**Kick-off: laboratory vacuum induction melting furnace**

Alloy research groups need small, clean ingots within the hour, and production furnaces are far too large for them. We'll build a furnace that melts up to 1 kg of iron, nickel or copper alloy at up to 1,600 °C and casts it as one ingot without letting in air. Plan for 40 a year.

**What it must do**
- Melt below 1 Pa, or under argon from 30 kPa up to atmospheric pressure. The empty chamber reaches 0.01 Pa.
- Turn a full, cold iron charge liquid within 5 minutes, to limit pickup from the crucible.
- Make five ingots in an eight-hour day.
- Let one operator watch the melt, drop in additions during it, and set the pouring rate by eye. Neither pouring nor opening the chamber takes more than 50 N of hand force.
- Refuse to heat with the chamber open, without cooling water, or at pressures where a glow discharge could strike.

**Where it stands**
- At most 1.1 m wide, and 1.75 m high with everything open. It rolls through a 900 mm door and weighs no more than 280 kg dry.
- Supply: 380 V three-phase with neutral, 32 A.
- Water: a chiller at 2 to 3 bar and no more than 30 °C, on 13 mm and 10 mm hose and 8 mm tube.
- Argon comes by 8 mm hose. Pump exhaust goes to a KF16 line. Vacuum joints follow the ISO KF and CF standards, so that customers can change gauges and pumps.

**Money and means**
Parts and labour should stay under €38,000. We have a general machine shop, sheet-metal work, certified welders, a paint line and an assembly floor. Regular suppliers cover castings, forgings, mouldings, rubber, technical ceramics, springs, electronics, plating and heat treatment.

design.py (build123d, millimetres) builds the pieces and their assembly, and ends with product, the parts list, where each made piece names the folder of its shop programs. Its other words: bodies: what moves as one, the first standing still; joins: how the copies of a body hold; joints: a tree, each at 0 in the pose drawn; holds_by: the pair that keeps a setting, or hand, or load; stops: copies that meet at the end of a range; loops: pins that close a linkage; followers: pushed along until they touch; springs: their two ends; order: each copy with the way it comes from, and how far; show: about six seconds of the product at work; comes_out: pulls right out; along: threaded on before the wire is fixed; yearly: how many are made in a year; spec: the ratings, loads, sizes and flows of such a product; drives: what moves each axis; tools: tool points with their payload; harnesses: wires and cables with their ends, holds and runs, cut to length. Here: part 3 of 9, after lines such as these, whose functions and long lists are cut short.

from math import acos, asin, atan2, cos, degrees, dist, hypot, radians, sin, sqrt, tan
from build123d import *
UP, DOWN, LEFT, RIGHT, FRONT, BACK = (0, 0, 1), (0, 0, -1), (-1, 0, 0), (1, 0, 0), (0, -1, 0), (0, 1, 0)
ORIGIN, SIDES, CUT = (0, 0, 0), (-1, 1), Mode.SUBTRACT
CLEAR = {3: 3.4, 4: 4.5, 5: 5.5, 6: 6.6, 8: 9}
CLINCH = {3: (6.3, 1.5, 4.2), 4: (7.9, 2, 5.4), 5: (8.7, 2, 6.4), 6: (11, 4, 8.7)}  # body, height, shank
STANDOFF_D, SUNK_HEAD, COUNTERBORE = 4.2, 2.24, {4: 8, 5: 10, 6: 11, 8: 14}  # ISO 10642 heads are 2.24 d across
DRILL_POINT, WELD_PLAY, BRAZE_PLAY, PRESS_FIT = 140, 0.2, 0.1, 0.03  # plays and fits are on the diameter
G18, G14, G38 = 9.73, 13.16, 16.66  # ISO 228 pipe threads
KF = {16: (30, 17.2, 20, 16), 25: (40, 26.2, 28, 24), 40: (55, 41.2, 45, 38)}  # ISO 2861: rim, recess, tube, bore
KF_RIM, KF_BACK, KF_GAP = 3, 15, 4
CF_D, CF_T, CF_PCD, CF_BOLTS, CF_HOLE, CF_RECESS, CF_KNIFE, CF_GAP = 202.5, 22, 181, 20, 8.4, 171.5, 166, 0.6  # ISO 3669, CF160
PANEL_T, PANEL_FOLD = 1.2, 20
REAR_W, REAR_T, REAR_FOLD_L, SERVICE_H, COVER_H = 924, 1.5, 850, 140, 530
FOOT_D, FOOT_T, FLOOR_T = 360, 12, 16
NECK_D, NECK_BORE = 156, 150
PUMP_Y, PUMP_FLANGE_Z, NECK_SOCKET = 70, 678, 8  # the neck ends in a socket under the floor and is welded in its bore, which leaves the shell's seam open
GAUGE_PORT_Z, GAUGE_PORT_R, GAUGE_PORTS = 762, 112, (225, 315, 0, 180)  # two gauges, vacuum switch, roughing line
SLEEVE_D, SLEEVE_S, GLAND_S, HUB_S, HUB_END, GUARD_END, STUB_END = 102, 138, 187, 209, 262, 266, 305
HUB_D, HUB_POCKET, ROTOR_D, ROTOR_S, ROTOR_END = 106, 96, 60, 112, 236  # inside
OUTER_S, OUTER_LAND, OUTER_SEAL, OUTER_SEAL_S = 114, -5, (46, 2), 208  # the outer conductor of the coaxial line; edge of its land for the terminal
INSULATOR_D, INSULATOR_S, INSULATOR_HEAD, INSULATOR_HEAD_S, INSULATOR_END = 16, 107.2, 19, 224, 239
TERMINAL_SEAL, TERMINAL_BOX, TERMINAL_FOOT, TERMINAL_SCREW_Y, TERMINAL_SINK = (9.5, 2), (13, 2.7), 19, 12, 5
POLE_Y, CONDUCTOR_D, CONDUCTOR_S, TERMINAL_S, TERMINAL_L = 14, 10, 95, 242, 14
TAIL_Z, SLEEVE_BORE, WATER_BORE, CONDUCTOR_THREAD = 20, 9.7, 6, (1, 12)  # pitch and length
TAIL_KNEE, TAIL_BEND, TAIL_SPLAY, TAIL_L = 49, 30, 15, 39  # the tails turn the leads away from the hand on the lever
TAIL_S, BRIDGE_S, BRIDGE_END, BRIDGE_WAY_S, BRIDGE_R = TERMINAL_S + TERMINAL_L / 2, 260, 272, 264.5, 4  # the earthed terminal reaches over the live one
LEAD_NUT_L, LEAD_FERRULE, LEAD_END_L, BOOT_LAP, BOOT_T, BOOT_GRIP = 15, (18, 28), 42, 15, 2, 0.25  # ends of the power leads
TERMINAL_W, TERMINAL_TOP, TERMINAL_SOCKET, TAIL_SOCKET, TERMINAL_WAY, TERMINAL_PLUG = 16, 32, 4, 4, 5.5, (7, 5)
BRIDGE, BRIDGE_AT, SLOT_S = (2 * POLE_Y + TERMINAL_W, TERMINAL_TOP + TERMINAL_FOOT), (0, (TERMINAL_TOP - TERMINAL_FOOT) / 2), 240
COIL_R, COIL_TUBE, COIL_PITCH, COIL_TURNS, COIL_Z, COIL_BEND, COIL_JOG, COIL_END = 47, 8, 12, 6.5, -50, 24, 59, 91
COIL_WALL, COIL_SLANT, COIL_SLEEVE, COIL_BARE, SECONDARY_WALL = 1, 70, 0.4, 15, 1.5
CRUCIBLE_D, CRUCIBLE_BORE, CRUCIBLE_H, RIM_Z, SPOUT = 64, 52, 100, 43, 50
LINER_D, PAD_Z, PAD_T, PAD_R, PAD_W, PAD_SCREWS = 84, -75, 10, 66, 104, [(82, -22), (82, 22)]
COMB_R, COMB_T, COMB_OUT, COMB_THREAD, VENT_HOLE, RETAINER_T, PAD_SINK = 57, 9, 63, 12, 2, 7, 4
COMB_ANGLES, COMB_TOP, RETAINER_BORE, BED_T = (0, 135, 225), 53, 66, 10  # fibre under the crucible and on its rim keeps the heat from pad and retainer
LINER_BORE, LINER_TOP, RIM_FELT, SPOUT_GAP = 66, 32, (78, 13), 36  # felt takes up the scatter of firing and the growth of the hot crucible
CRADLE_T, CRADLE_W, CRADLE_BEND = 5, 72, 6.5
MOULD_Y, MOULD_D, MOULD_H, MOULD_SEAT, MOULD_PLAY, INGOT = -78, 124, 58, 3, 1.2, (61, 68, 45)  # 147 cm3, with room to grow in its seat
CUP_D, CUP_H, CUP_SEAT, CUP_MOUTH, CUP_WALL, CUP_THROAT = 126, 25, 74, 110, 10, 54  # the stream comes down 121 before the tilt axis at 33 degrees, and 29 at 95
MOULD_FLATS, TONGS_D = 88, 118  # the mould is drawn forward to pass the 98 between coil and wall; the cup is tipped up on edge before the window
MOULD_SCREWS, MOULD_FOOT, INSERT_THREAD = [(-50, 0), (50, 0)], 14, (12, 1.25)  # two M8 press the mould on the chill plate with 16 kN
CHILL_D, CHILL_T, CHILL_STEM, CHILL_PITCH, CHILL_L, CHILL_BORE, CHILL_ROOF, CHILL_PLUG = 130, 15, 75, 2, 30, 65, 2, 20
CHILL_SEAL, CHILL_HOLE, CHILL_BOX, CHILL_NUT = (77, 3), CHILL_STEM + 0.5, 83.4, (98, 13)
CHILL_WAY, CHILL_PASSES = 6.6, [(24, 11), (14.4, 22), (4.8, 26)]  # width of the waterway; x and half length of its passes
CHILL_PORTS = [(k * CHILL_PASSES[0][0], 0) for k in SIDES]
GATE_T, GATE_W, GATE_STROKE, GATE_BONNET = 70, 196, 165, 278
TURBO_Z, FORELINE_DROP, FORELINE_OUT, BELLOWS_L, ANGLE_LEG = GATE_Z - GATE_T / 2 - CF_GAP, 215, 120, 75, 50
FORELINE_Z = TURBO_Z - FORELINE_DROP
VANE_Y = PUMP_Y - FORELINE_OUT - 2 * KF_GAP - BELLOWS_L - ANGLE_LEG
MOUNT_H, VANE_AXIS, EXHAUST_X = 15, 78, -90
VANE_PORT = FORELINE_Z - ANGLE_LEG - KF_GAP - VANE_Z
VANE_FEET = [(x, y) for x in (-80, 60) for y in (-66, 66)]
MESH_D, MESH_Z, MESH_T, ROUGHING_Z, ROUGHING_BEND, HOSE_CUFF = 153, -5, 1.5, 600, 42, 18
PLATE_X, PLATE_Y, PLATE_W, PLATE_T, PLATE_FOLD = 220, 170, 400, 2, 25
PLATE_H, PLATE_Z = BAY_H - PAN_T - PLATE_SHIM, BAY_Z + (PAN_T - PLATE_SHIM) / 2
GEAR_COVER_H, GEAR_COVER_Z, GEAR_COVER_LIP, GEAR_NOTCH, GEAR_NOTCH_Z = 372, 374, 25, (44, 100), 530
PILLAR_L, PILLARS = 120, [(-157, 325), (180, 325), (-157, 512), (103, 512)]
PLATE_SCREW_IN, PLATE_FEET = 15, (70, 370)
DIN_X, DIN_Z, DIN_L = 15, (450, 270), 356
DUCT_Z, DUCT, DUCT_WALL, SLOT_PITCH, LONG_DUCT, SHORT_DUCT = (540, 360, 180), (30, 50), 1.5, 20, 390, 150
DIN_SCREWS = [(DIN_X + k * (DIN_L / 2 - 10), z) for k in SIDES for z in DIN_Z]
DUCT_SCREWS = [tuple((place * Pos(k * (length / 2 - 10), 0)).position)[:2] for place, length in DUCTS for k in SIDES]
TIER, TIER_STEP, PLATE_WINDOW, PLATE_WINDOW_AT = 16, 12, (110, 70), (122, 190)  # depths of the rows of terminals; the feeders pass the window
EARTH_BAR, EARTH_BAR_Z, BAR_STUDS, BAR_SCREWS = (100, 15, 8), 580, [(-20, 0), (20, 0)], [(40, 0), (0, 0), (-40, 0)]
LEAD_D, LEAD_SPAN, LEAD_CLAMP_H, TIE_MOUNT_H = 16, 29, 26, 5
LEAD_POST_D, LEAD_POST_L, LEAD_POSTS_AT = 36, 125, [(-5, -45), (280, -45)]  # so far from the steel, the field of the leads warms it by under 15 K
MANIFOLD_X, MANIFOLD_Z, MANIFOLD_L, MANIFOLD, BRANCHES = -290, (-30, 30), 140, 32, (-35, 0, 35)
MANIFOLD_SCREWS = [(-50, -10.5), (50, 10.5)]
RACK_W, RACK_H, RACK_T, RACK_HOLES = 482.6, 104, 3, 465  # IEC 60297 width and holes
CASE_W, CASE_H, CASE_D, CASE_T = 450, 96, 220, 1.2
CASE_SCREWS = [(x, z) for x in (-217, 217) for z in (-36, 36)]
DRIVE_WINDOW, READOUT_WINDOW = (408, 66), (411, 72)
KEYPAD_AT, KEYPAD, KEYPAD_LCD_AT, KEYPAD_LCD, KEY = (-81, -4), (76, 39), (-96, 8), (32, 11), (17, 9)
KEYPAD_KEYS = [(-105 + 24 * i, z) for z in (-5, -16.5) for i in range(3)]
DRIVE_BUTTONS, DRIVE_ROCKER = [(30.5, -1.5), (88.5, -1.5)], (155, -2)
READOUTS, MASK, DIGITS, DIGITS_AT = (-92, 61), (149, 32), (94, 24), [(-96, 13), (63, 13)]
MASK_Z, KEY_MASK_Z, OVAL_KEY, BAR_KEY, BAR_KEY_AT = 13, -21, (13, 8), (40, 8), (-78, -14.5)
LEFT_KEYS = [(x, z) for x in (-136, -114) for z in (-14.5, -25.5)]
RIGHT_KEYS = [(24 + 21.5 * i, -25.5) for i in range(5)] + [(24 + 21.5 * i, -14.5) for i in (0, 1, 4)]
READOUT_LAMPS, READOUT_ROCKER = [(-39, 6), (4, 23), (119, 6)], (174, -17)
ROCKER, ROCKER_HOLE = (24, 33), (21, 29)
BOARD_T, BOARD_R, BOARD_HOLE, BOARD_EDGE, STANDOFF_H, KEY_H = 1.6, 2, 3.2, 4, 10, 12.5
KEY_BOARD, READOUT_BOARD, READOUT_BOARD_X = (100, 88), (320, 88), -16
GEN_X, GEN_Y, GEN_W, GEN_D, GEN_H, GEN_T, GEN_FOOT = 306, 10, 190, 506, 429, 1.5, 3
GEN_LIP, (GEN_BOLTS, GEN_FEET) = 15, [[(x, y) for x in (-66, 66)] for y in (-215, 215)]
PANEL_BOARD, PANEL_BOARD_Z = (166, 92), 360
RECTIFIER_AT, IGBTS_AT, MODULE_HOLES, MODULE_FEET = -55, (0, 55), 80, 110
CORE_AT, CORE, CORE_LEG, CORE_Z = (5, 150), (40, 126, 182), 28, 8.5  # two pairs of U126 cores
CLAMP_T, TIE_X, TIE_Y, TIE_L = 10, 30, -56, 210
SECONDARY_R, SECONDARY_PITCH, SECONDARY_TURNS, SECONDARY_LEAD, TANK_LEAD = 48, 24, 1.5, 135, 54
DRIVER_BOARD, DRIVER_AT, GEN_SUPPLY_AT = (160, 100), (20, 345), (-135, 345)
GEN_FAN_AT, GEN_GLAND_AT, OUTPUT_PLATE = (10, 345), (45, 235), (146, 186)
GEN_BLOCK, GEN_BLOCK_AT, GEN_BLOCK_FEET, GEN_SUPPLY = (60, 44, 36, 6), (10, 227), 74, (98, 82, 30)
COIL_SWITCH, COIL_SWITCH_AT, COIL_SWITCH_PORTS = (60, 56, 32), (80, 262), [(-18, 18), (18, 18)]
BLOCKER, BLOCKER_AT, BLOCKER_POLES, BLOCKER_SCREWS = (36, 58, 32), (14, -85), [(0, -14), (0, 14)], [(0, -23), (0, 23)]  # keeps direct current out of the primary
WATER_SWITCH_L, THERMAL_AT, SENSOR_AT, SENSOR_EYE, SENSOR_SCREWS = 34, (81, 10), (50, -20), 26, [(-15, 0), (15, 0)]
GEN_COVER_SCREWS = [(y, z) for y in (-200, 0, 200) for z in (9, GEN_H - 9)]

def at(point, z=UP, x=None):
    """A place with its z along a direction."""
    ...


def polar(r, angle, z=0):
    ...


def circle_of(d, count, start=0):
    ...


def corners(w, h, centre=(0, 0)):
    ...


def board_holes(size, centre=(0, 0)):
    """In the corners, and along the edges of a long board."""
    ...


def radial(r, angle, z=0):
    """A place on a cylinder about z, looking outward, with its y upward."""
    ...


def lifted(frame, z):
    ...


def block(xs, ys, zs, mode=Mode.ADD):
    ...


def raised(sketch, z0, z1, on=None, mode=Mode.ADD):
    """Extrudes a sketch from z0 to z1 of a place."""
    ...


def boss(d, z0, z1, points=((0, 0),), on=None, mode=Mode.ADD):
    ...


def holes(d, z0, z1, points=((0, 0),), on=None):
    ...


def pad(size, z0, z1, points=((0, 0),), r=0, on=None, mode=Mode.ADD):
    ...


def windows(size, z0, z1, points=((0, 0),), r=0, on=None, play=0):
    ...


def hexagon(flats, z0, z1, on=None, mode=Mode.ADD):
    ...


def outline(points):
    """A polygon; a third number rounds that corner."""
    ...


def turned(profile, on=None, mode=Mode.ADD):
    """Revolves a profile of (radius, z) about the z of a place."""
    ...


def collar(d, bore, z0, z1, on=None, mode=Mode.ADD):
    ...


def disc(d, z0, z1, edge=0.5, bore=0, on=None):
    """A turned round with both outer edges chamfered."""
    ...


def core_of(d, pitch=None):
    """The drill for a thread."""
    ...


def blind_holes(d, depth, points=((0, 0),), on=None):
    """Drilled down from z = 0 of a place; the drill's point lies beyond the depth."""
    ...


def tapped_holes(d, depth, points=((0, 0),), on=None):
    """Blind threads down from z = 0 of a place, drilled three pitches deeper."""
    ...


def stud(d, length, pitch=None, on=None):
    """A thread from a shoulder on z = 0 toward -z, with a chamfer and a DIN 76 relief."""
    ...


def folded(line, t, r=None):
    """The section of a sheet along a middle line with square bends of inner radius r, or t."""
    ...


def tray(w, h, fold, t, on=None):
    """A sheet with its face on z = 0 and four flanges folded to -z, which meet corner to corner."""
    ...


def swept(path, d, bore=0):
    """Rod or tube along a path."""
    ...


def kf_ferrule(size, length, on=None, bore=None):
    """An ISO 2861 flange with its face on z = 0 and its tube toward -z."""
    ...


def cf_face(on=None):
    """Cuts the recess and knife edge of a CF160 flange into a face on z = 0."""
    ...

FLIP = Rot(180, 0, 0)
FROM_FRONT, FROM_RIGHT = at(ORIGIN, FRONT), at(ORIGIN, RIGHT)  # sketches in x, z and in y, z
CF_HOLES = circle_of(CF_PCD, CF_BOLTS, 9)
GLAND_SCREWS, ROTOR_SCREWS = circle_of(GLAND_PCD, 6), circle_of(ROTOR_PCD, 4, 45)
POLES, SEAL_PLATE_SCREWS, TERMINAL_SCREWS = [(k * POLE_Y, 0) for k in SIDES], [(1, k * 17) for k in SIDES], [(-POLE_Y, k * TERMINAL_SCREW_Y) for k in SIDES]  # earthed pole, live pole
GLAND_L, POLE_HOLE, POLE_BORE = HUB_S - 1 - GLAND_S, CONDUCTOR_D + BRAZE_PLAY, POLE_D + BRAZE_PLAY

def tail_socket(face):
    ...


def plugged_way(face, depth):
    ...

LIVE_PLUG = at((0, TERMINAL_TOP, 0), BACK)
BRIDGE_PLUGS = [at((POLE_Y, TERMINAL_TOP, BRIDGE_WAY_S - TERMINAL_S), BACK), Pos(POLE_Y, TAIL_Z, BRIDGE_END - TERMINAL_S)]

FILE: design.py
def make_terminal():
    """The live pole, wholly under the guard: current and water pass from the tail at +x to the conductor at +z."""
    half = TERMINAL_L / 2
    with BuildPart() as p:
        block((-TERMINAL_W / 2, TERMINAL_W / 2), (-half, TERMINAL_TOP), (-half, half))
        blind_holes(WATER_BORE, half + WATER_BORE / 2, on=Pos(0, 0, half))
        holes(POLE_HOLE, half - TERMINAL_SOCKET, half)
        tail_socket(at((TERMINAL_W / 2, TAIL_Z, 0), RIGHT))
        plugged_way(LIVE_PLUG, TERMINAL_TOP)
    return p.part


def make_earthed_terminal():
    """Carries both stubs: the water goes by one leg to the tail, and comes back from the conductor straight through the other.

    The second leg is screwed onto the outer conductor, and passes the current through its foot.
    """
    under, top = BRIDGE_S - TERMINAL_S, BRIDGE_END - TERMINAL_S
    inner, half = POLE_Y - TERMINAL_W / 2, TERMINAL_W / 2
    with BuildPart() as p:
        pad(BRIDGE, 0, top, [BRIDGE_AT], BRIDGE_R)
        block((-inner, inner), (-HUB_D, HUB_D), (0, under), CUT)
        block((0, HUB_D), (-HUB_D, TAIL_Z - half), (0, under), CUT)
        block((-HUB_D, 0), (TERMINAL_FOOT, HUB_D), (0, under), CUT)
        holes(WATER_BORE, 0, top, POLES[:1])
        holes(POLE_HOLE, 0, TERMINAL_SOCKET, POLES[:1])
        holes(TERMINAL_BOX[0], 0, TERMINAL_BOX[1], POLES[:1])
        holes(CLEAR[5], 0, top, TERMINAL_SCREWS)
        holes(COUNTERBORE[5], top - TERMINAL_SINK, top, TERMINAL_SCREWS)
        holes(POLE_HOLE, top - TERMINAL_SOCKET, top, POLES)
        tail_socket(at((BRIDGE[0] / 2, TAIL_Z, TAIL_S - TERMINAL_S), RIGHT))
        for face, depth in zip(BRIDGE_PLUGS, (TERMINAL_TOP, BRIDGE_END - TAIL_S)):
            plugged_way(face, depth)
        blind_holes(WATER_BORE, BRIDGE_END - BRIDGE_WAY_S + 1.5, POLES[1:], Pos(0, 0, top))
    return p.part


def make_terminal_plug():
    with BuildPart() as p:
        boss(TERMINAL_PLUG[0], -TERMINAL_PLUG[1], 0)
    return p.part


def make_water_stub():
    """At earth potential. The clip of the chiller's hose draws it into the groove."""
    r, bore, length = CONDUCTOR_D / 2, WATER_BORE / 2, STUB_END - BRIDGE_END + TERMINAL_SOCKET
    with BuildPart() as p:
        turned([(bore, 0), (r, 0), (r, length - 4), (r - 1, length), (bore, length)])
        collar(CONDUCTOR_D, CONDUCTOR_D - 1.2, length - 12, length - 8, mode=CUT)
    return p.part


TAIL_MOUTH = Pos(0, 0, TAIL_KNEE) * Rot(-TAIL_SPLAY, 0, 0) * Pos(0, 0, TAIL_L)


def tail_tube(d, bore, start=0, short=0):
    with BuildLine(mode=Mode.PRIVATE) as line:
        FilletPolyline((0, 0, start), (0, 0, TAIL_KNEE), lifted(TAIL_MOUTH, -short).position, radius=TAIL_BEND)
    swept(line.wire(), d, bore)


def make_lead_tail():
    with BuildPart() as p:
        tail_tube(CONDUCTOR_D, WATER_BORE)
    return p.part


def make_tail_sleeve():
    with BuildPart() as p:
        tail_tube(LEAD_D, SLEEVE_BORE, TAIL_SOCKET + 2, LEAD_NUT_L)
    return p.part


def make_lead_end():
    """The lead's copper rope is brazed into it and the hose swaged on; its union nut grips a tube that ends on z = 0."""
    with BuildPart() as p:
        hexagon(19, -LEAD_NUT_L, -3)
        boss(14, -3, 0)
        hexagon(17, 0, 6)
        boss(LEAD_FERRULE[0], 6, LEAD_FERRULE[1])
        boss(LEAD_D, LEAD_FERRULE[1], LEAD_END_L)
        holes(CONDUCTOR_D, -LEAD_NUT_L, 0)
        holes(WATER_BORE, 0, LEAD_END_L)
    return p.part


def union_body(mode=Mode.ADD):
    hexagon(14, -COIL_BARE, -4, mode=mode)
    boss(13, -4, 8, mode=mode)
    hexagon(15, -1, 5, mode=mode)
    hexagon(17, 7, 16, mode=mode)


def make_coil_union():
    """The coil's end lies on z = 0."""
    with BuildPart() as p:
        union_body()
        holes(6, -COIL_BARE, 16)
        holes(COIL_TUBE, -COIL_BARE, 0)
        holes(CONDUCTOR_D, CONDUCTOR_S - COIL_END, 16)
    return p.part


def make_union_tape():
    """Wound over the live union from the coil's coat to the insulator, so that no live metal meets the thin gas."""
    start, end, sleeved = -COIL_BARE - 3, OUTER_S - COIL_END, COIL_TUBE / 2 + COIL_SLEEVE
    with BuildPart() as p:
        turned([(sleeved, start), (7, start), (9.5, -COIL_BARE), (11.3, 7), (11.3, 17), (9.3, end - 3), (9.3, end), (sleeved, end)])
        union_body(CUT)
        holes(CONDUCTOR_D, 0, end)
        holes(INSULATOR_D - 0.1, INSULATOR_S - COIL_END, end)
    return p.part


# ---- Melting set, about the point where the tilt axis meets the crucible's
COMB_SCREWS = [polar(COMB_R, angle)[:2] for angle in COMB_ANGLES]
RETAINER_RECESS, BED_Z = RIM_Z + RIM_FELT[1] - COMB_TOP, RIM_Z - CRUCIBLE_H - BED_T


def coil_path(end=COIL_END):
    """Lead, six and a half turns, lead."""
    top = COIL_Z + COIL_TURNS * COIL_PITCH
    with BuildLine(mode=Mode.PRIVATE) as line:
        for k, z in ((-1, COIL_Z), (1, top)):
            run = hypot(COIL_R - POLE_Y, z) / tan(radians(COIL_SLANT))
            FilletPolyline((0, k * COIL_R, z), (COIL_JOG - run, k * COIL_R, z), (COIL_JOG, k * POLE_Y, 0), (end, k * POLE_Y, 0), radius=COIL_BEND)
        turns(COIL_R, COIL_PITCH, COIL_TURNS, COIL_Z)
    return line.wire()


def turns(r, pitch, count, z0, easing=20):
    """A left-hand coil that rises from -y and levels out over an angle at both ends: two tangent arcs to each step."""
    total = round(360 * count)
    angles = sorted([easing, total - easing, *range(0, total + 1, 90)])
    points = [Vector(polar(r, -90 - a, z0 + pitch * a / 360)) for a in angles]
    ways = [Vector(polar(r * radians(360), -180 - a, pitch * (0 < a < total))).normalized() for a in angles]
    for a, b, out, into in zip(points, points[1:], ways, ways[1:]):
        chord, bend = b - a, 2 * (1 - out.dot(into))
        along = chord.dot(out + into)
        middle = (a + b + (out - into) * (sqrt(along ** 2 + bend * chord.dot(chord)) - along) / bend) / 2
        TangentArc(a, middle, tangent=out)
        TangentArc(b, middle, tangent=-into)


def make_coil():
    """A gas-tight coat of epoxy, which ends in the unions, keeps the thin gas from flashing over."""
    with BuildPart() as p:
        swept(coil_path(), COIL_TUBE, COIL_TUBE - 2 * COIL_WALL)
    return p.part


def make_coil_sleeve():
    """Shields the coil's coat from radiation and spatter."""
    with BuildPart() as p:
        swept(coil_path(COIL_END - COIL_BARE), COIL_TUBE + 2 * COIL_SLEEVE, COIL_TUBE)
    return p.part


def make_cradle():
    """Slit, so that the coil's field drives no current round it."""
    s, z, half = ROTOR_S - CRADLE_T / 2, PAD_Z - PAD_T - CRADLE_T / 2, CRADLE_W / 2
    back, foot = (s - CRADLE_T, s + CRADLE_T), (z - CRADLE_T, z + CRADLE_T)
    with BuildPart() as p:
        raised(folded([(30, z), (s, z), (s, half)], CRADLE_T, CRADLE_BEND), -half, half, FROM_FRONT)
        holes(54, *back, on=FROM_RIGHT)
        block(back, (-3, 3), (0, CRADLE_W), CUT)
        holes(CLEAR[5], *back, ROTOR_SCREWS, FROM_RIGHT)
        windows((80, 16), *foot, [(30, 0)], r=5)
        holes(5, *foot, PAD_SCREWS)
    return p.part


def comb_plate(t):
    boss(2 * PAD_R, 0, t)
    pad((2 * PAD_R, PAD_W), 0, t, mode=Mode.INTERSECT)


def make_base_pad():
    with BuildPart() as p:
        comb_plate(PAD_T)
        pad((60, 64), 0, PAD_T, [(64, 0)], r=5)
        fillet(p.edges().filter_by(Axis.Z).sort_by_distance((PAD_W / 2, 0, 0))[:2], 8)
        holes(CLEAR[4], 0, PAD_T, COMB_SCREWS)
        holes(COUNTERBORE[4], 0, PAD_SINK, COMB_SCREWS)
        holes(CLEAR[5], 0, PAD_T, PAD_SCREWS)
    return p.part


def mouth_and_spout(bore, t):
    holes(bore, 0, t)
    block((-SPOUT_GAP / 2, SPOUT_GAP / 2), (-PAD_R, 0), (0, t), CUT)


def make_retainer():
    with BuildPart() as p:
        comb_plate(RETAINER_T)
        mouth_and_spout(RETAINER_BORE, RETAINER_T)
        holes(RIM_FELT[0], 0, RETAINER_RECESS)
        holes(CLEAR[4], 0, RETAINER_T, COMB_SCREWS)
    return p.part


def make_rim_felt():
    """As squeezed between crucible and retainer, which it shades from the melt."""
    with BuildPart() as p:
        boss(RIM_FELT[0], 0, RIM_FELT[1])
        mouth_and_spout(CRUCIBLE_BORE + 2, RIM_FELT[1])
    return p.part


def comb(notches, shift=0):
    """Spaces the turns, and carries the retainer; its origin is on the screws' axis at half height."""
    half, sleeved = (COMB_TOP - PAD_Z) / 2, COIL_TUBE + 2 * COIL_SLEEVE
    block((LINER_D / 2 + 0.2 - COMB_R, COMB_OUT - COMB_R), (-COMB_T / 2, COMB_T / 2), (-half, half))
    windows((20, sleeved + 0.7), -COMB_T, COMB_T, [(COIL_R + sleeved / 2 - 9.8 - COMB_R, shift + COIL_PITCH * (i - (notches - 1) / 2)) for i in range(notches)], r=4, on=FROM_FRONT)
    for k in SIDES:
        tapped_holes(4, COMB_THREAD, on=at((0, 0, k * half), (0, 0, k)))
        holes(VENT_HOLE, -COMB_T, COMB_T, [(0, k * (half - COMB_THREAD - 1.5))], FROM_FRONT)


def make_side_comb():
    with BuildPart() as p:
        comb(7, COIL_PITCH * (180 - COMB_ANGLES[1]) / 360)
    return p.part


def make_lead_comb():
    with BuildPart() as p:
        comb(6)
    return p.part


def make_refractory_jacket():
    with BuildPart() as p:
        disc(LINER_D, 0, LINER_TOP - PAD_Z, 1)
        holes(LINER_BORE, BED_Z - PAD_Z, LINER_TOP - PAD_Z)
    return p.part


def make_crucible():
    with BuildPart() as p:
        turned([(0, 0), (CRUCIBLE_D / 2, 0, 4), (CRUCIBLE_D / 2, CRUCIBLE_H), (0, CRUCIBLE_H)])
        pad((20, 30), CRUCIBLE_H - 9.5, CRUCIBLE_H, [(0, 15 - SPOUT)], r=3)
        turned([(0, 8), (CRUCIBLE_BORE / 2, 8, 8), (CRUCIBLE_BORE / 2, CRUCIBLE_H), (0, CRUCIBLE_H)], mode=CUT)
        holes(12, 0, SPOUT, [(0, CRUCIBLE_H)], FROM_FRONT)
    return p.part


def make_ingot_mould():
    """Its screws are short and sit in the cool foot, under the cup; the ingot is knocked out of its taper."""
    low, high, deep = INGOT
    seat = MOULD_H - MOULD_SEAT
    with BuildPart() as p:
        disc(MOULD_D - MOULD_PLAY, 0, MOULD_H, 1)
        turned([(0, seat - deep), (low / 2, seat - deep, 3), (high / 2, seat), (0, seat)], mode=CUT)
        holes(CUP_SEAT, seat, MOULD_H)
        collar(MOULD_D, TONGS_D, MOULD_H - 16, MOULD_H - 8, mode=CUT)  # for the tongs
        pad((MOULD_D, MOULD_FLATS), 0, MOULD_H, mode=Mode.INTERSECT)
        holes(CLEAR[8], 0, MOULD_H, MOULD_SCREWS)
        holes(COUNTERBORE[8], MOULD_FOOT, MOULD_H, MOULD_SCREWS)
    return p.part


def make_pouring_cup():
    """Catches the stream, which wanders as the crucible tilts; the steep wall turns the splash back, and porous refractory bears the shock."""
    spigot, foot, rim, mouth, throat = CUP_SEAT / 2 - 0.6, MOULD_FLATS / 2, CUP_D / 2, CUP_MOUTH / 2, CUP_THROAT / 2
    with BuildPart() as p:
        turned([(throat, -MOULD_SEAT + 0.5), (spigot, -MOULD_SEAT + 0.5), (spigot, 0), (foot, 0, 1), (rim, CUP_WALL, 1), (rim, CUP_H, 1),
                (mouth, CUP_H, 1), (mouth - 2, CUP_H - 7, 4), (throat, 6, 2)])
    return p.part


def make_chill_plate():
    """Seat of the mould, M75 x 2 under the floor. The water winds to and fro under a solid roof, so no seam lies between it and the vacuum."""
    plain = FLOOR_T - 5
    (outer, short), (middle, mean), (inner, long) = CHILL_PASSES
    half = [(outer, 0), (outer, -short), (middle, -mean), (middle, mean), (inner, long), (inner, -long)]
    course = half + [(-x, y) for x, y in half[::-1]]
    with BuildPart() as p:
        disc(CHILL_D, 0, CHILL_T)
        boss(CHILL_STEM, -plain, 0)
        stud(CHILL_STEM, CHILL_L - plain, CHILL_PITCH, Pos(0, 0, -plain))
        holes(MOULD_D, CHILL_T - MOULD_SEAT, CHILL_T)
        holes(INSERT_THREAD[0], 0, CHILL_T, MOULD_SCREWS)
        holes(CHILL_BORE, -CHILL_L, CHILL_PLUG - CHILL_L)
        with BuildSketch(Plane.XY.offset(CHILL_ROOF)):
            for a, b in zip(course, course[1:]):
                SlotCenterPoint((Vector(a) + Vector(b)) / 2, b, CHILL_WAY)
        extrude(amount=-CHILL_L, mode=CUT)
    return p.part


def make_ring_nut():
    d, high = CHILL_NUT
    with BuildPart() as p:
        disc(d, 0, high, 1.5, bore=CHILL_STEM)
        windows((8, 8), 0, high, circle_of(d + 1, 4))
    return p.part


def make_chill_plug():
    """Is brazed in with its ports under the ends of the waterway."""
    with BuildPart() as p:
        disc(CHILL_BORE - BRAZE_PLAY, 0, CHILL_PLUG)
        holes(core_of(G18), 0, CHILL_PLUG, CHILL_PORTS)
        holes(G18, 0, CHILL_PLUG / 2, CHILL_PORTS)  # G1/8 ports
    return p.part


# ---- Vacuum set
def make_gate_body():
    """CF160 faces above and below; bonnet and actuator toward +x."""
    with BuildPart() as p:
        pad((365, GATE_W), -20, 20, [(82.5, 0)], r=30)
        disc(CF_D, -GATE_T / 2, GATE_T / 2)
        pad((GATE_W + 10, 60), GATE_BONNET - 20, GATE_BONNET, r=6, on=FROM_RIGHT)
        boss(50, GATE_BONNET, 470, on=FROM_RIGHT)
        pad((70, 70), 470, 550, r=8, on=FROM_RIGHT)
        holes(NECK_BORE, -GATE_T, GATE_T)
        block((-83, 83 + GATE_STROKE), (-83.1, 83.1), (-6.05, 6.05), CUT)
        holes(14.1, 200, 465, on=FROM_RIGHT)
        for face in (Pos(0, 0, GATE_T / 2), FLIP * Pos(0, 0, GATE_T / 2)):
            cf_face(face)
            holes(8, -15, 0, CF_HOLES, face)
    return p.part


def make_gate():
    with BuildPart() as p:
        pad((166, 166), -6, 6, r=60)
        boss(14, 80, 290, on=FROM_RIGHT)
    return p.part


TURBO_WATER, TURBO_GAUGE = [radial(104, 0, z) for z in (-200, -235)], radial(FORELINE_OUT, 320, -FORELINE_DROP)


def make_turbo_case():
    """CF160 inlet on z = 0, KF25 outlet toward -y, and a gauge port beside it."""
    ports = at((0, -FORELINE_OUT, -FORELINE_DROP), FRONT), TURBO_GAUGE
    with BuildPart() as p:
        turned([(0, -290), (60, -290), (60, -260), (98, -260, 4), (98, -175), (92, -175), (92, -80), (80, -68), (80, -CF_T), (CF_D / 2, -CF_T), (CF_D / 2, 0), (0, 0)])
        for port in ports:
            kf_ferrule(25, 30, port)
        block((85, 104), (-15, 15), (-250, -185))
        boss(28, 55, 75, on=radial(0, 0, -275))
        holes(NECK_BORE, -232, 0)
        holes(MESH_D + 0.4, MESH_Z, 0)
        boss(60, -232, -165)
        holes(20.1, -225, -165)
        for port in ports:
            holes(KF[25][3], -60, -3, on=port)
        cf_face()
        holes(CF_HOLE, -CF_T, 0, CF_HOLES)
        for port in TURBO_WATER:
            holes(G18, -9, 0, on=port)
            holes(6, -18, 0, on=port)
        holes(7, -239, -196, [(88, 0)])
    return p.part

def make_inlet_mesh():
    with BuildPart() as p:
        boss(MESH_D, 0, MESH_T)
        with BuildSketch() as s:
            with GridLocations(0, 8, 1, 18):
                Rectangle(MESH_D, 7.2)
            Circle(NECK_BORE / 2 - 2, mode=Mode.INTERSECT)
        extrude(s.sketch, amount=MESH_T, mode=CUT)
    return p.part


def make_turbo_rotor():
    with BuildPart() as p:
        boss(20, -224.9, -160)
        disc(70, -164.9, -35, 4)
        for i in range(5):
            boss(136, -44 - 24 * i, -40 - 24 * i)
        for i in range(12):
            windows((34, 9), -150, -38, [(55, 0)], on=Rot(0, 0, 30 * i))
    return p.part


def make_foreline_bellows():
    folds = [q for i in range(8) for q in ((14, 17.5 + 5 * i), (17, 19 + 5 * i), (17, 21 + 5 * i))]
    with BuildPart() as p:
        kf_ferrule(25, 18, FLIP)
        kf_ferrule(25, 18, Pos(0, 0, BELLOWS_L))
        turned([(12, 17.5), *folds, (14, 57.5), (12, 57.5)])
    return p.part


VALVE_PORTS = [at(Vector(facing) * ANGLE_LEG, facing) for facing in (DOWN, BACK, RIGHT)]


def angle_valve(ports):
    """KF25 below and toward +y, the solenoid on top."""
    pad((48, 48), -24, 32, r=5)
    disc(56, 32, 100, 3)
    block((-14, 14), (-50, -20), (55, 85))
    for port in ports:
        kf_ferrule(25, 28, port)
        holes(KF[25][3], 8 - ANGLE_LEG, -3, on=port)
    holes(34, -15, 18)


def make_foreline_valve():
    """It shuts the port toward +y; the one toward +x stays open to the vane pump."""
    with BuildPart() as p:
        angle_valve(VALVE_PORTS)
    return p.part


def make_roughing_valve():
    with BuildPart() as p:
        angle_valve(VALVE_PORTS[:2])
    return p.part


def make_roughing_hose():
    """From the pump neck round gate and molecular pump to the roughing valve; the origin lies on the floor under the chamber."""
    top, foot = at((-GAUGE_PORT_R - KF_GAP, PUMP_Y, GAUGE_PORT_Z), RIGHT), at((2 * ANGLE_LEG + KF_GAP, VANE_Y, FORELINE_Z + ANGLE_LEG + KF_GAP), DOWN)
    start, end = (lifted(place, -HOSE_CUFF).position for place in (top, foot))
    x, tube = start.X - ROUGHING_BEND - 1, KF[25][2]
    with BuildPart() as p:
        with BuildLine(mode=Mode.PRIVATE) as line:
            FilletPolyline(start, (x, PUMP_Y, GAUGE_PORT_Z), (x, PUMP_Y, ROUGHING_Z), (x, VANE_Y, ROUGHING_Z), (end.X, VANE_Y, ROUGHING_Z), end, radius=ROUGHING_BEND)
        swept(line.wire(), tube, tube - 1.2)
        for place in (top, foot):
            kf_ferrule(25, HOSE_CUFF, place)
    return p.part


def make_vane_pump():
    """Oil case toward -x, motor toward +x, the KF25 inlet over the origin."""
    axis = Pos(0, 0, VANE_AXIS) * FROM_RIGHT
    with BuildPart() as p:
        pad((180, 150), 0, 6, [(-10, 0)], r=8)
        pad((112, 138), -145, -25, r=16, on=axis)
        block((-25, 30), (-58, 58), (6, 156))
        turned([(0, 30), (45, 30), (45, 72), (60, 72), (60, 205), (63, 205), (63, 255, 10), (0, 255)], axis)
        for i in range(12):
            pad((8, 3), 80, 200, [(62, 0)], on=axis * Rot(0, 0, 30 * i + 15))
        pad((80, 70), 130, 175, [(140, 0)], r=5)
        boss(30, 55, 60, [(-100, 60)], FROM_FRONT)  # oil glass
        boss(22, 140, 156, [(-128, 0)])  # filler
        kf_ferrule(25, VANE_PORT - 150, Pos(0, 0, VANE_PORT))
        kf_ferrule(16, VANE_PORT - 140, Pos(EXHAUST_X, 0, VANE_PORT))
        holes(60, -105, 20, on=axis)
        holes(KF[25][3], VANE_AXIS, 160)
        holes(KF[16][3], VANE_AXIS, 160, [(EXHAUST_X, 0)])
        holes(14.1, -120, 240, on=axis)
        holes(CLEAR[6], 0, 6, VANE_FEET)
    return p.part


def make_vane_rotor():
    with BuildPart() as p:
        boss(14, -119.9, 239.9)
        boss(36, -70, -20)
        pad((56, 4), -70, -20)
    return p.part


def make_pump_mount():
    with BuildPart() as p:
        boss(25, 0, MOUNT_H)
        boss(6, -12, 0)
        holes(6, MOUNT_H - 8, MOUNT_H)
    return p.part


def make_mist_filter():
    with BuildPart() as p:
        kf_ferrule(16, 22, FLIP)
        disc(64, 22, 105, 4)
        boss(12, 105, 128)
        holes(8, 20, 128)
    return p.part


def make_gauge_head(d, length):
    with BuildPart() as p:
        kf_ferrule(25, 24, FLIP)
        disc(d, 24, length, 2)
        boss(16, length, length + 10)
    return p.part


COLLECTOR_PIN = radial(30, 270, 85)


def make_ion_gauge():
    head = make_gauge_head(40, 105)
    with BuildPart() as p:
        add(head)
        boss(9, -12, 0, on=COLLECTOR_PIN)  # BNC
    return p.part


VALVE_PLUG = Pos(0, 0, 36) * at(ORIGIN, BACK)


def make_gas_valve():
    """KF16 on z = 0, a nipple for 8 mm hose at +z, the plug along y."""
    with BuildPart() as p:
        kf_ferrule(16, 22, FLIP, bore=6)
        pad((26, 26), 22, 50, r=3)
        hexagon(14, 50, 57)
        disc(8, 56, 74, 0.8)
        holes(6, 20, 74)
        holes(16.05, -10, 10, on=VALVE_PLUG)
        holes(8.05, 0, 13, on=VALVE_PLUG)
        boss(3, 13, 19, [(9, 5.5), (-5.5, -9)], VALVE_PLUG)
    return p.part


def make_gas_valve_plug():
    with BuildPart() as p:
        boss(16, -10, 10)
        boss(8, 10, 22)
        block((0, 32), (-4, 4), (15, 22))
        holes(6, -9, 9, on=FROM_RIGHT)
    return p.part


def make_relief_valve():
    with BuildPart() as p:
        kf_ferrule(16, 20, FLIP)
        hexagon(24, 20, 28)
        disc(24, 28, 58, 2)
        holes(5, -13, 13, [(0, 44)], FROM_RIGHT)
    return p.part


def make_exhaust_port():
    """KF16 outside, a hose nipple inside; M20 x 1.5 through the panel."""
    with BuildPart() as p:
        kf_ferrule(16, 22, Pos(0, 0, 27))
        hexagon(27, 0, 5)
        boss(20, -12, 0)
        boss(12, -36, -12)
        holes(8, -36, 6)
    return p.part


# ---- Water and switchgear
GALLERY_END = at((MANIFOLD_L / 2, 0, MANIFOLD / 2 + 2), RIGHT)


def make_manifold():
    """Its back lies on z = 0: G3/8 behind, three G1/8 in front, G1/4 at the end of the gallery."""
    with BuildPart() as p:
        pad((MANIFOLD_L, MANIFOLD), 0, MANIFOLD)
        blind_holes(core_of(G14), MANIFOLD_L / 2 - BRANCHES[0] + 6, on=GALLERY_END)
        holes(G14, -13, 0, on=GALLERY_END)
        tapped_holes(G38, 12.5, on=FLIP)
        holes(G18, GALLERY_END.position.Z, MANIFOLD, [(x, 0) for x in BRANCHES])
        for xy in MANIFOLD_SCREWS:
            tapped_holes(4, 8, on=Pos(*xy) * FLIP)
    return p.part


def make_hose_tail():
    with BuildPart() as p:
        boss(G38, -10, 0)
        hexagon(20, 0, 9)
        turned([(0, 9), (6, 9), *[q for z in (18, 25, 32) for q in ((6, z), (7, z))], (6, 39), (0, 39)])
        holes(9, -10, 39)
    return p.part


def make_gallery_plug():
    with BuildPart() as p:
        boss(G14, -9, 0)
        hexagon(17, 0, 6)
    return p.part


def make_flow_switch():
    with BuildPart() as p:
        boss(4, -66, -9)
        boss(G14, -9, 0)
        hexagon(19, 0, 10)
        disc(26, 10, 50, 1.5)
        boss(12, 50, 60)
    return p.part


def make_switch_plate():
    with BuildPart() as p:
        tray(PLATE_W, PLATE_H, PLATE_FOLD, PLATE_T)
        holes(CLINCH[4][2], -PLATE_T, 0, DIN_SCREWS + DUCT_SCREWS + PILLARS, Pos(0, -PLATE_Z))
        windows(PLATE_WINDOW, -PLATE_T, 0, [PLATE_WINDOW_AT], 12, Pos(0, -PLATE_Z))
        holes(CLEAR[4], 0, PLATE_H, [(x - PLATE_X, -PLATE_SCREW_IN) for x in PLATE_FEET], FROM_FRONT)
        holes(CLEAR[4], -PLATE_H, 0, [(GEN_X + x - PLATE_X, -PLATE_SCREW_IN) for x, _ in GEN_FEET], FROM_FRONT)
    return p.part


def make_gear_cover():
    """Keeps spray and hands from the switchgear; the cables leave below, and by a notch on the dry side."""
    deep = PILLAR_L + PANEL_T
    with BuildPart() as p:
        tray(PLATE_W, GEAR_COVER_H, deep, PANEL_T)
        block((-PLATE_W, PLATE_W), (-GEAR_COVER_H, PANEL_T + 0.1 - GEAR_COVER_H / 2), (-deep, -GEAR_COVER_LIP), CUT)
        windows((GEAR_NOTCH[0], 2 * GEAR_NOTCH[1]), 0, PLATE_W, [(GEAR_NOTCH_Z - GEAR_COVER_Z, -deep)], 10, FROM_RIGHT)
        holes(CLEAR[4], -PANEL_T, 0, PILLARS, Pos(0, -GEAR_COVER_Z))
    return p.part


def make_pillar():
    with BuildPart() as p:
        hexagon(7, 0, PILLAR_L)
        boss(4, -6, 0)
        holes(4, PILLAR_L - 13, PILLAR_L)
    return p.part


def make_din_rail():
    """EN 60715, 35 x 7.5, along x."""
    half = [(13.5, 0), (13.5, 6.5), (17.5, 6.5), (17.5, 7.5), (12.5, 7.5), (12.5, 1)]
    with BuildPart() as p:
        raised(outline(half + [(-y, z) for y, z in half[::-1]]), -DIN_L / 2, DIN_L / 2, FROM_RIGHT)
        holes(CLEAR[4], 0, 1, [(x - DIN_X, 0) for x, _ in DIN_SCREWS[::2]])
    return p.part


def make_duct(length):
    w, h = DUCT
    with BuildPart() as p:
        pad((length, w), 0, h - 4)
        pad((length, w - 2 * DUCT_WALL), h - 4, h - 2)
        pad((length, w - 2), h - 2, h)  # bead for the cover
        windows((length, w - 2 * DUCT_WALL), DUCT_WALL, h - 5.5)
        windows((length, w - 5.5), DUCT_WALL, h)
        windows((12, w), 4, h, [(x - length / 2, 0) for x in range(w // 2, length, SLOT_PITCH)])
        holes(CLEAR[4], 0, 2, [(k * (length / 2 - 10), 0) for k in SIDES])
    return p.part


def make_duct_cover(length):
    w, h = DUCT
    with BuildPart() as p:
        pad((length, w), h - 3.5, h + DUCT_WALL)
        windows((length, w - 2), h - 2, h)
        windows((length, w - 2 * DUCT_WALL), h - 4, h)
    return p.part


def make_window_grommet():
    w, h = PLATE_WINDOW
    with BuildPart() as p:
        for z in (-PLATE_T - 1.5, 0):
            pad((w + 8, h + 8), z, z + 1.5, r=16)
        pad(PLATE_WINDOW, -PLATE_T, 0, r=12)
        windows((w - 4, h - 4), -PLATE_T - 1.5, 1.5, r=10)
    return p.part


def make_earth_bar():
    with BuildPart() as p:
        pad(EARTH_BAR[:2], 0, EARTH_BAR[2])
        holes(CLEAR[5], 0, EARTH_BAR[2], BAR_STUDS)
        holes(5, 0, EARTH_BAR[2], BAR_SCREWS)
    return p.part


def make_tie_mount():
    with BuildPart() as p:
        pad((19, 19), 0, 1.5, r=2)
        pad((9, 6), 1.5, TIE_MOUNT_H)
        windows((5, 6), 1.5, TIE_MOUNT_H - 1.5)
    return p.part


def make_lead_post():
    with BuildPart() as p:
        disc(LEAD_POST_D, 0, LEAD_POST_L, 2)
        holes(8, 0, 16)
        holes(8, LEAD_POST_L - 16, LEAD_POST_L)
    return p.part


def make_lead_clamp():
    with BuildPart() as p:
        pad((53, 30), 0, LEAD_CLAMP_H, r=3)
        holes(LEAD_D, -20, 20, [(k * LEAD_SPAN / 2, LEAD_CLAMP_H / 2) for k in SIDES], FROM_FRONT)
        holes(CLEAR[8], 0, LEAD_CLAMP_H)
    return p.part


def make_terminal_boot():
    """Shrunk over the live lead's end and down on tail sleeve and hose; the union nut locks it, and only a knife takes it off."""
    neck, nut, ferrule = LEAD_D / 2 - BOOT_GRIP, 11, LEAD_FERRULE[0] / 2 - BOOT_GRIP
    start, step, end = -LEAD_NUT_L - BOOT_LAP, LEAD_FERRULE[1], LEAD_END_L + BOOT_LAP
    inside = [(neck, start), (neck, -LEAD_NUT_L), (nut, -LEAD_NUT_L), (nut, 6), (ferrule, 6), (ferrule, step), (neck, step), (neck, end)]
    outside = [(neck, end), (neck, step + 6), (ferrule, step + 2), (ferrule, 14), (nut, 8), (nut, -LEAD_NUT_L - 2), (neck, -LEAD_NUT_L - 8), (neck, start)]
    with BuildPart() as p:
        turned(inside + [(r + BOOT_T, z) for r, z in outside])
    return p.part


def make_rail_device(w, h, deep, poles):
    """A unit that clips on a DIN rail, whose foot is z = 0, with a row of screw terminals above and below."""
    row = [w * ((i + 0.5) / poles - 0.5) for i in range(poles)]
    with BuildPart() as p:
        pad((w, h), 4, 0.7 * deep)
        pad((w, min(45, h / 2)), 4, deep)
        windows((w, 35), 6.5, 7.5)
        windows((w, 33.8), 4, 6.5)
        holes(min(6, w / poles - 2), 0.7 * deep - 5, deep, [(x, k * (h / 2 - 7)) for x in row for k in SIDES])
    return p.part


def make_isolator_body():
    with BuildPart() as p:
        pad((60, 70), 0, 76, r=4)
        holes(22, 0, 12)
        holes(6.1, 0, 60)
    return p.part


def make_isolator_front():
    with BuildPart() as p:
        boss(22, -REAR_T - 10, 0)
        pad((66, 66), 0, 5, r=5)
        holes(8.1, -REAR_T - 10, 5)
        holes(12.1, -8.1, -4.9)
        boss(4, 5, 12, [(-8, 26), (26, -8)])
    return p.part


def make_isolator_handle():
    with BuildPart() as p:
        boss(6, -58, -8)  # the spindle, which carries the cams
        boss(12, -8, -5)
        boss(8, -5, 6)
        disc(44, 5.1, 13, 1)
        pad((12, 50), 6, 30, [(0, 6)], r=3)
    return p.part


# ---- Panel parts: the panel's face is z = 0
def make_push_button(bezel, thread, cap, high):
    with BuildPart() as p:
        boss(thread, -14, 0)
        boss(thread - 3, -28, -14)
        disc(bezel, 0, 2, 0.6)
        disc(cap, 1, high, 0.6)
    return p.part


def make_rocker_frame(t):
    with BuildPart() as p:
        pad(ROCKER, 0, 2, r=1)
        pad((ROCKER_HOLE[0] - 0.2, ROCKER_HOLE[1] - 0.2), -20, 0)
        raised(outline([(-14, -t - 5), (14, -t - 5), (15, -t), (-15, -t)]), -4, 4, FROM_RIGHT)  # barbs
        windows((17, 24), -4, 2)
        pad((6.3, 0.8), -29, -20, corners(10, 20))
    return p.part


def make_rocker():
    with BuildPart() as p:
        raised(outline([(-12, -4), (12, -4), (12, 2.5), (0, 3.2), (-12, 6)]), -8.5, 8.5, FROM_RIGHT)
    return p.part


def make_board_part(size, high, r=0.5):
    """A key or display that stands on its board."""
    with BuildPart() as p:
        pad(size, 0, high, r=r)
    return p.part


def make_digits(size, high, count):
    """A seven-segment display that stands on its board."""
    step, tall = size[0] / count, 0.36 * size[1]
    middles, wide, bar = [step * (i - (count - 1) / 2) for i in range(count)], 0.5 * step, 0.08 * size[1]
    with BuildPart() as p:
        pad(size, 0, high)
        windows((wide - 1.5 * bar, bar), high - 0.3, high, [(x, k * tall) for x in middles for k in (-1, 0, 1)])
        windows((bar, tall - bar), high - 0.3, high, [q for x in middles for q in corners(wide, tall, (x, 0))])
    return p.part


def make_lamp(high):
    """A 5 mm LED on its spacer."""
    with BuildPart() as p:
        turned([(0, 0), (2.5, 0), (2.5, high, 2.2), (0, high)])
    return p.part


def make_board(size):
    with BuildPart() as p:
        pad(size, 0, BOARD_T, r=BOARD_R)
        holes(BOARD_HOLE, 0, BOARD_T, board_holes(size))
    return p.part


def make_key_board():
    return make_board(KEY_BOARD)


def make_readout_board():
    return make_board(READOUT_BOARD)


def make_panel_board():
    return make_board(PANEL_BOARD)


def make_driver_board():
    return make_board(DRIVER_BOARD)


def boxed(size, span):
    """A unit with a foot at each end."""
    pad(size[:2], 0, size[2], r=2)
    pad((span + 12, 20), 0, 2, r=2)
    holes(CLEAR[4], 0, 2, [(k * span / 2, 0) for k in SIDES])


def make_module(size, span):
    with BuildPart() as p:
        boxed(size, span)
    return p.part


# ---- Rack units: the front of a case is z = 0
RACK_UNIT, RACK_UNIT_AT, RACK_UNIT_HOLES, CASE_GLAND_AT = (215, 115, 50), (20, 135), (150, 50), (-170, -24)
UNIT_TERMINALS, INLET_AT, INLET_HOLE, GAUGE_SOCKETS = 14, (185, -10), (27.5, 31.5), {16: (-90, -5), 20: (-130, -5), 12: (-110, 21)}  # sockets by their threads
CASE_FLOOR = at((0, CASE_T - CASE_H / 2, 0), BACK)
LID_SCREWS = [(x, CASE_H / 2 - 9) for x in (-200, -70, 100, 200)]


def rack_panel(window):
    pad((RACK_W, RACK_H), 0, RACK_T, r=1)
    windows(window, 0, RACK_T, [(0, -1)], r=9)
    holes(CLEAR[5], 0, RACK_T, [(k * RACK_HOLES / 2, 0) for k in SIDES])
    holes(CLEAR[3], 0, RACK_T, CASE_SCREWS)


def make_drive_panel():
    with BuildPart() as p:
        rack_panel(DRIVE_WINDOW)
    return p.part


def make_readout_panel():
    with BuildPart() as p:
        rack_panel(READOUT_WINDOW)
    return p.part


def rack_case():
    tray(CASE_W, CASE_D, CASE_H, CASE_T, at((0, -CASE_H / 2, -CASE_D / 2), FRONT))
    holes(CLINCH[3][2], -CASE_T, 0, CASE_SCREWS)
    holes(CLEAR[3], -CASE_D, CASE_T - CASE_D, LID_SCREWS)
    holes(CLEAR[4], -CASE_T, 0, corners(*RACK_UNIT_HOLES, RACK_UNIT_AT), CASE_FLOOR)
    windows((4, 50), -CASE_D, CASE_T - CASE_D, [(10 * i, 0) for i in range(-4, 9)], r=1.5)
    windows(INLET_HOLE, -CASE_D, CASE_T - CASE_D, [INLET_AT])


def make_drive_case():
    with BuildPart() as p:
        rack_case()
        windows((KEYPAD[0] - 6, KEYPAD[1] - 3), -CASE_T, 0, [KEYPAD_AT])
        windows(ROCKER_HOLE, -CASE_T, 0, [DRIVE_ROCKER])
        holes(16.2, -CASE_T, 0, DRIVE_BUTTONS)
        holes(16.2, -CASE_D, CASE_T - CASE_D, [CASE_GLAND_AT])
        holes(STANDOFF_D, -CASE_T, 0, board_holes(KEY_BOARD, (KEYPAD_AT[0], 0)))
    return p.part


def readout_openings(z0, z1, on=None):
    windows(DIGITS, z0, z1, DIGITS_AT, on=on, play=0.4)
    windows(OVAL_KEY, z0, z1, LEFT_KEYS + RIGHT_KEYS, r=4, on=on, play=0.6)
    windows(BAR_KEY, z0, z1, [BAR_KEY_AT], r=4, on=on, play=0.6)
    holes(5.2, z0, z1, READOUT_LAMPS, on)


def make_readout_case():
    with BuildPart() as p:
        rack_case()
        readout_openings(-CASE_T, 0)
        windows(ROCKER_HOLE, -CASE_T, 0, [READOUT_ROCKER])
        for d, xy in GAUGE_SOCKETS.items():
            holes(d + 0.2, -CASE_D, CASE_T - CASE_D, [xy])
        holes(STANDOFF_D, -CASE_T, 0, board_holes(READOUT_BOARD, (READOUT_BOARD_X, 0)))
    return p.part


def make_case_lid():
    """Lies on the walls of its case, and is screwed to the back."""
    top, back = (CASE_H + CASE_T) / 2, -CASE_D - CASE_T / 2
    with BuildPart() as p:
        raised(folded([(top, -0.3), (top, back + 2 * CASE_T), (top - 17, back + 2 * CASE_T)], CASE_T), 3 - CASE_W / 2, CASE_W / 2 - 3, FROM_RIGHT)
        block((-CASE_W / 2, CASE_W / 2), (CASE_H / 2, CASE_H / 2 + CASE_T), (6 - CASE_D, -0.3))
        holes(CLINCH[3][2], -CASE_D, 3 - CASE_D, LID_SCREWS)
    return p.part


def make_readout_mask(x, z):
    """One of the four dark fields of the readout."""
    with BuildPart() as p:
        pad(MASK, 0, 1, r=1.5)
        readout_openings(0, 1, Pos(-x, -z))
    return p.part


def make_left_display_mask():
    return make_readout_mask(READOUTS[0], MASK_Z)


def make_right_display_mask():
    return make_readout_mask(READOUTS[1], MASK_Z)


def make_left_key_mask():
    return make_readout_mask(READOUTS[0], KEY_MASK_Z)


def make_right_key_mask():
    return make_readout_mask(READOUTS[1], KEY_MASK_Z)


def make_keypad_mask():
    panel = Pos(-KEYPAD_AT[0], -KEYPAD_AT[1])
    with BuildPart() as p:
        pad(KEYPAD, 0, 1, r=1.5)
        windows(KEYPAD_LCD, 0, 1, [KEYPAD_LCD_AT], on=panel, play=0.4)
        windows(KEY, 0, 1, KEYPAD_KEYS, r=1, on=panel, play=0.6)
    return p.part


def make_rack_unit():
    """Mains terminals at +x, outputs and signals at -x."""
    end = RACK_UNIT[0] / 2 + UNIT_TERMINALS
    with BuildPart() as p:
        pad(RACK_UNIT[:2], 0, RACK_UNIT[2], r=2)
        windows((4, 90), RACK_UNIT[2] - 8, RACK_UNIT[2], [(12 * i, 0) for i in range(-6, 7)])
        block((-end, 0), (-50, 50), (4, 22))
        block((0, end), (-15, 15), (4, 22))
        holes(4, 0, 8, corners(*RACK_UNIT_HOLES))
    return p.part


INLET_TABS = [(-7, 2), (7, 2), (0, 8)]  # L, N, PE


def make_mains_inlet():
    """IEC 60320 C14 over a fuse drawer; the panel's face is z = 0."""
    w, h = INLET_HOLE
    with BuildPart() as p:
        pad((w + 3, h + 3), 0, 2.5, r=2)
        pad((w - 0.2, h - 0.2), -20, 0)
        raised(outline([(0.5 - h / 2, -CASE_T - 5), (h / 2 - 0.5, -CASE_T - 5), (h / 2 + 0.5, -CASE_T), (-h / 2 - 0.5, -CASE_T)]), -4, 4, FROM_RIGHT)  # barbs
        raised(outline([(-12.2, -3), (12.2, -3), (12.2, 8), (7, 13.2), (-7, 13.2), (-12.2, 8)]), -14.5, 2.5, mode=CUT)
        pad((2, 4), -15, 0, INLET_TABS)
        pad((0.8, 6.3), -29, -20, INLET_TABS)
    return p.part


def make_gauge_socket(d):
    with BuildPart() as p:
        boss(d, -10, 0)
        hexagon(d + 3, 0, 3)
        disc(d - 3, 3, 12)
        collar(d - 6, d - 8, 3, 12, mode=CUT)
    return p.part


# ---- Generator: the middle of its underside is the origin
GEN_FRONT, GEN_REAR = at((0, -GEN_D / 2, 0), FRONT), at((0, GEN_D / 2, 0), FRONT)
GEN_END = (GEN_W - 3 * GEN_T, GEN_H - 2 * GEN_T)
CORE_MIDDLE = CORE_Z + CORE[2] / 2
OUTPUT_AT, OUTPUT_PLATE_AT = (CORE_AT[0], CORE_MIDDLE), (CORE_AT[0] + 8, CORE_MIDDLE)  # the plate is set over to carry the whole cover
OUTPUT_RISE = SECONDARY_TURNS * SECONDARY_PITCH / 2
OUTPUTS = [(CORE_AT[0] + SECONDARY_R, CORE_MIDDLE + k * OUTPUT_RISE) for k in SIDES]  # from the secondary, from the capacitor
OUTPUT_SCREWS = corners(OUTPUT_PLATE[0] - 40, OUTPUT_PLATE[1] - 12, OUTPUT_PLATE_AT)
OUTPUT_L, OUTPUT_COVER_AT = CORE_AT[1] + SECONDARY_LEAD + GEN_T - GEN_D / 2, (OUTPUTS[0][0], CORE_MIDDLE)
TIE_RODS = [(k * TIE_X, TIE_Y) for k in SIDES]
PARTITION_SCREWS = [(x + k * span / 2, y) for (x, y), span in ((COIL_SWITCH_AT, GEN_BLOCK_FEET), (GEN_SUPPLY_AT, MODULE_FEET)) for k in SIDES]
PARTITION_SCREWS += [(GEN_BLOCK_AT[0], GEN_BLOCK_AT[1] + k * GEN_BLOCK_FEET / 2) for k in SIDES]


def make_generator_shell():
    """Top, left side and floor, with lips for the cover."""
    left, right, low, high = (GEN_T - GEN_W) / 2, GEN_W / 2 - 1.5 * GEN_T, GEN_T / 2, GEN_H - GEN_T / 2
    section = [(right, GEN_LIP), (right, low), (left, low), (left, high), (right, high), (right, GEN_H - GEN_LIP)]
    with BuildPart() as p:
        raised(folded(section, GEN_T), 2 * GEN_T - GEN_D / 2, GEN_D / 2 - 2 * GEN_T, FROM_FRONT)
        holes(CLINCH[3][2], 0, GEN_W, GEN_COVER_SCREWS, FROM_RIGHT)
        holes(CLINCH[6][2], 0, GEN_T, GEN_BOLTS)
        holes(CLINCH[5][2], 0, GEN_T, TIE_RODS, Pos(*CORE_AT))
        holes(CLEAR[4], 0, GEN_T, SENSOR_SCREWS, Pos(*SENSOR_AT))
        holes(CLEAR[4], 0, GEN_T, BLOCKER_SCREWS, Pos(*BLOCKER_AT))
    return p.part
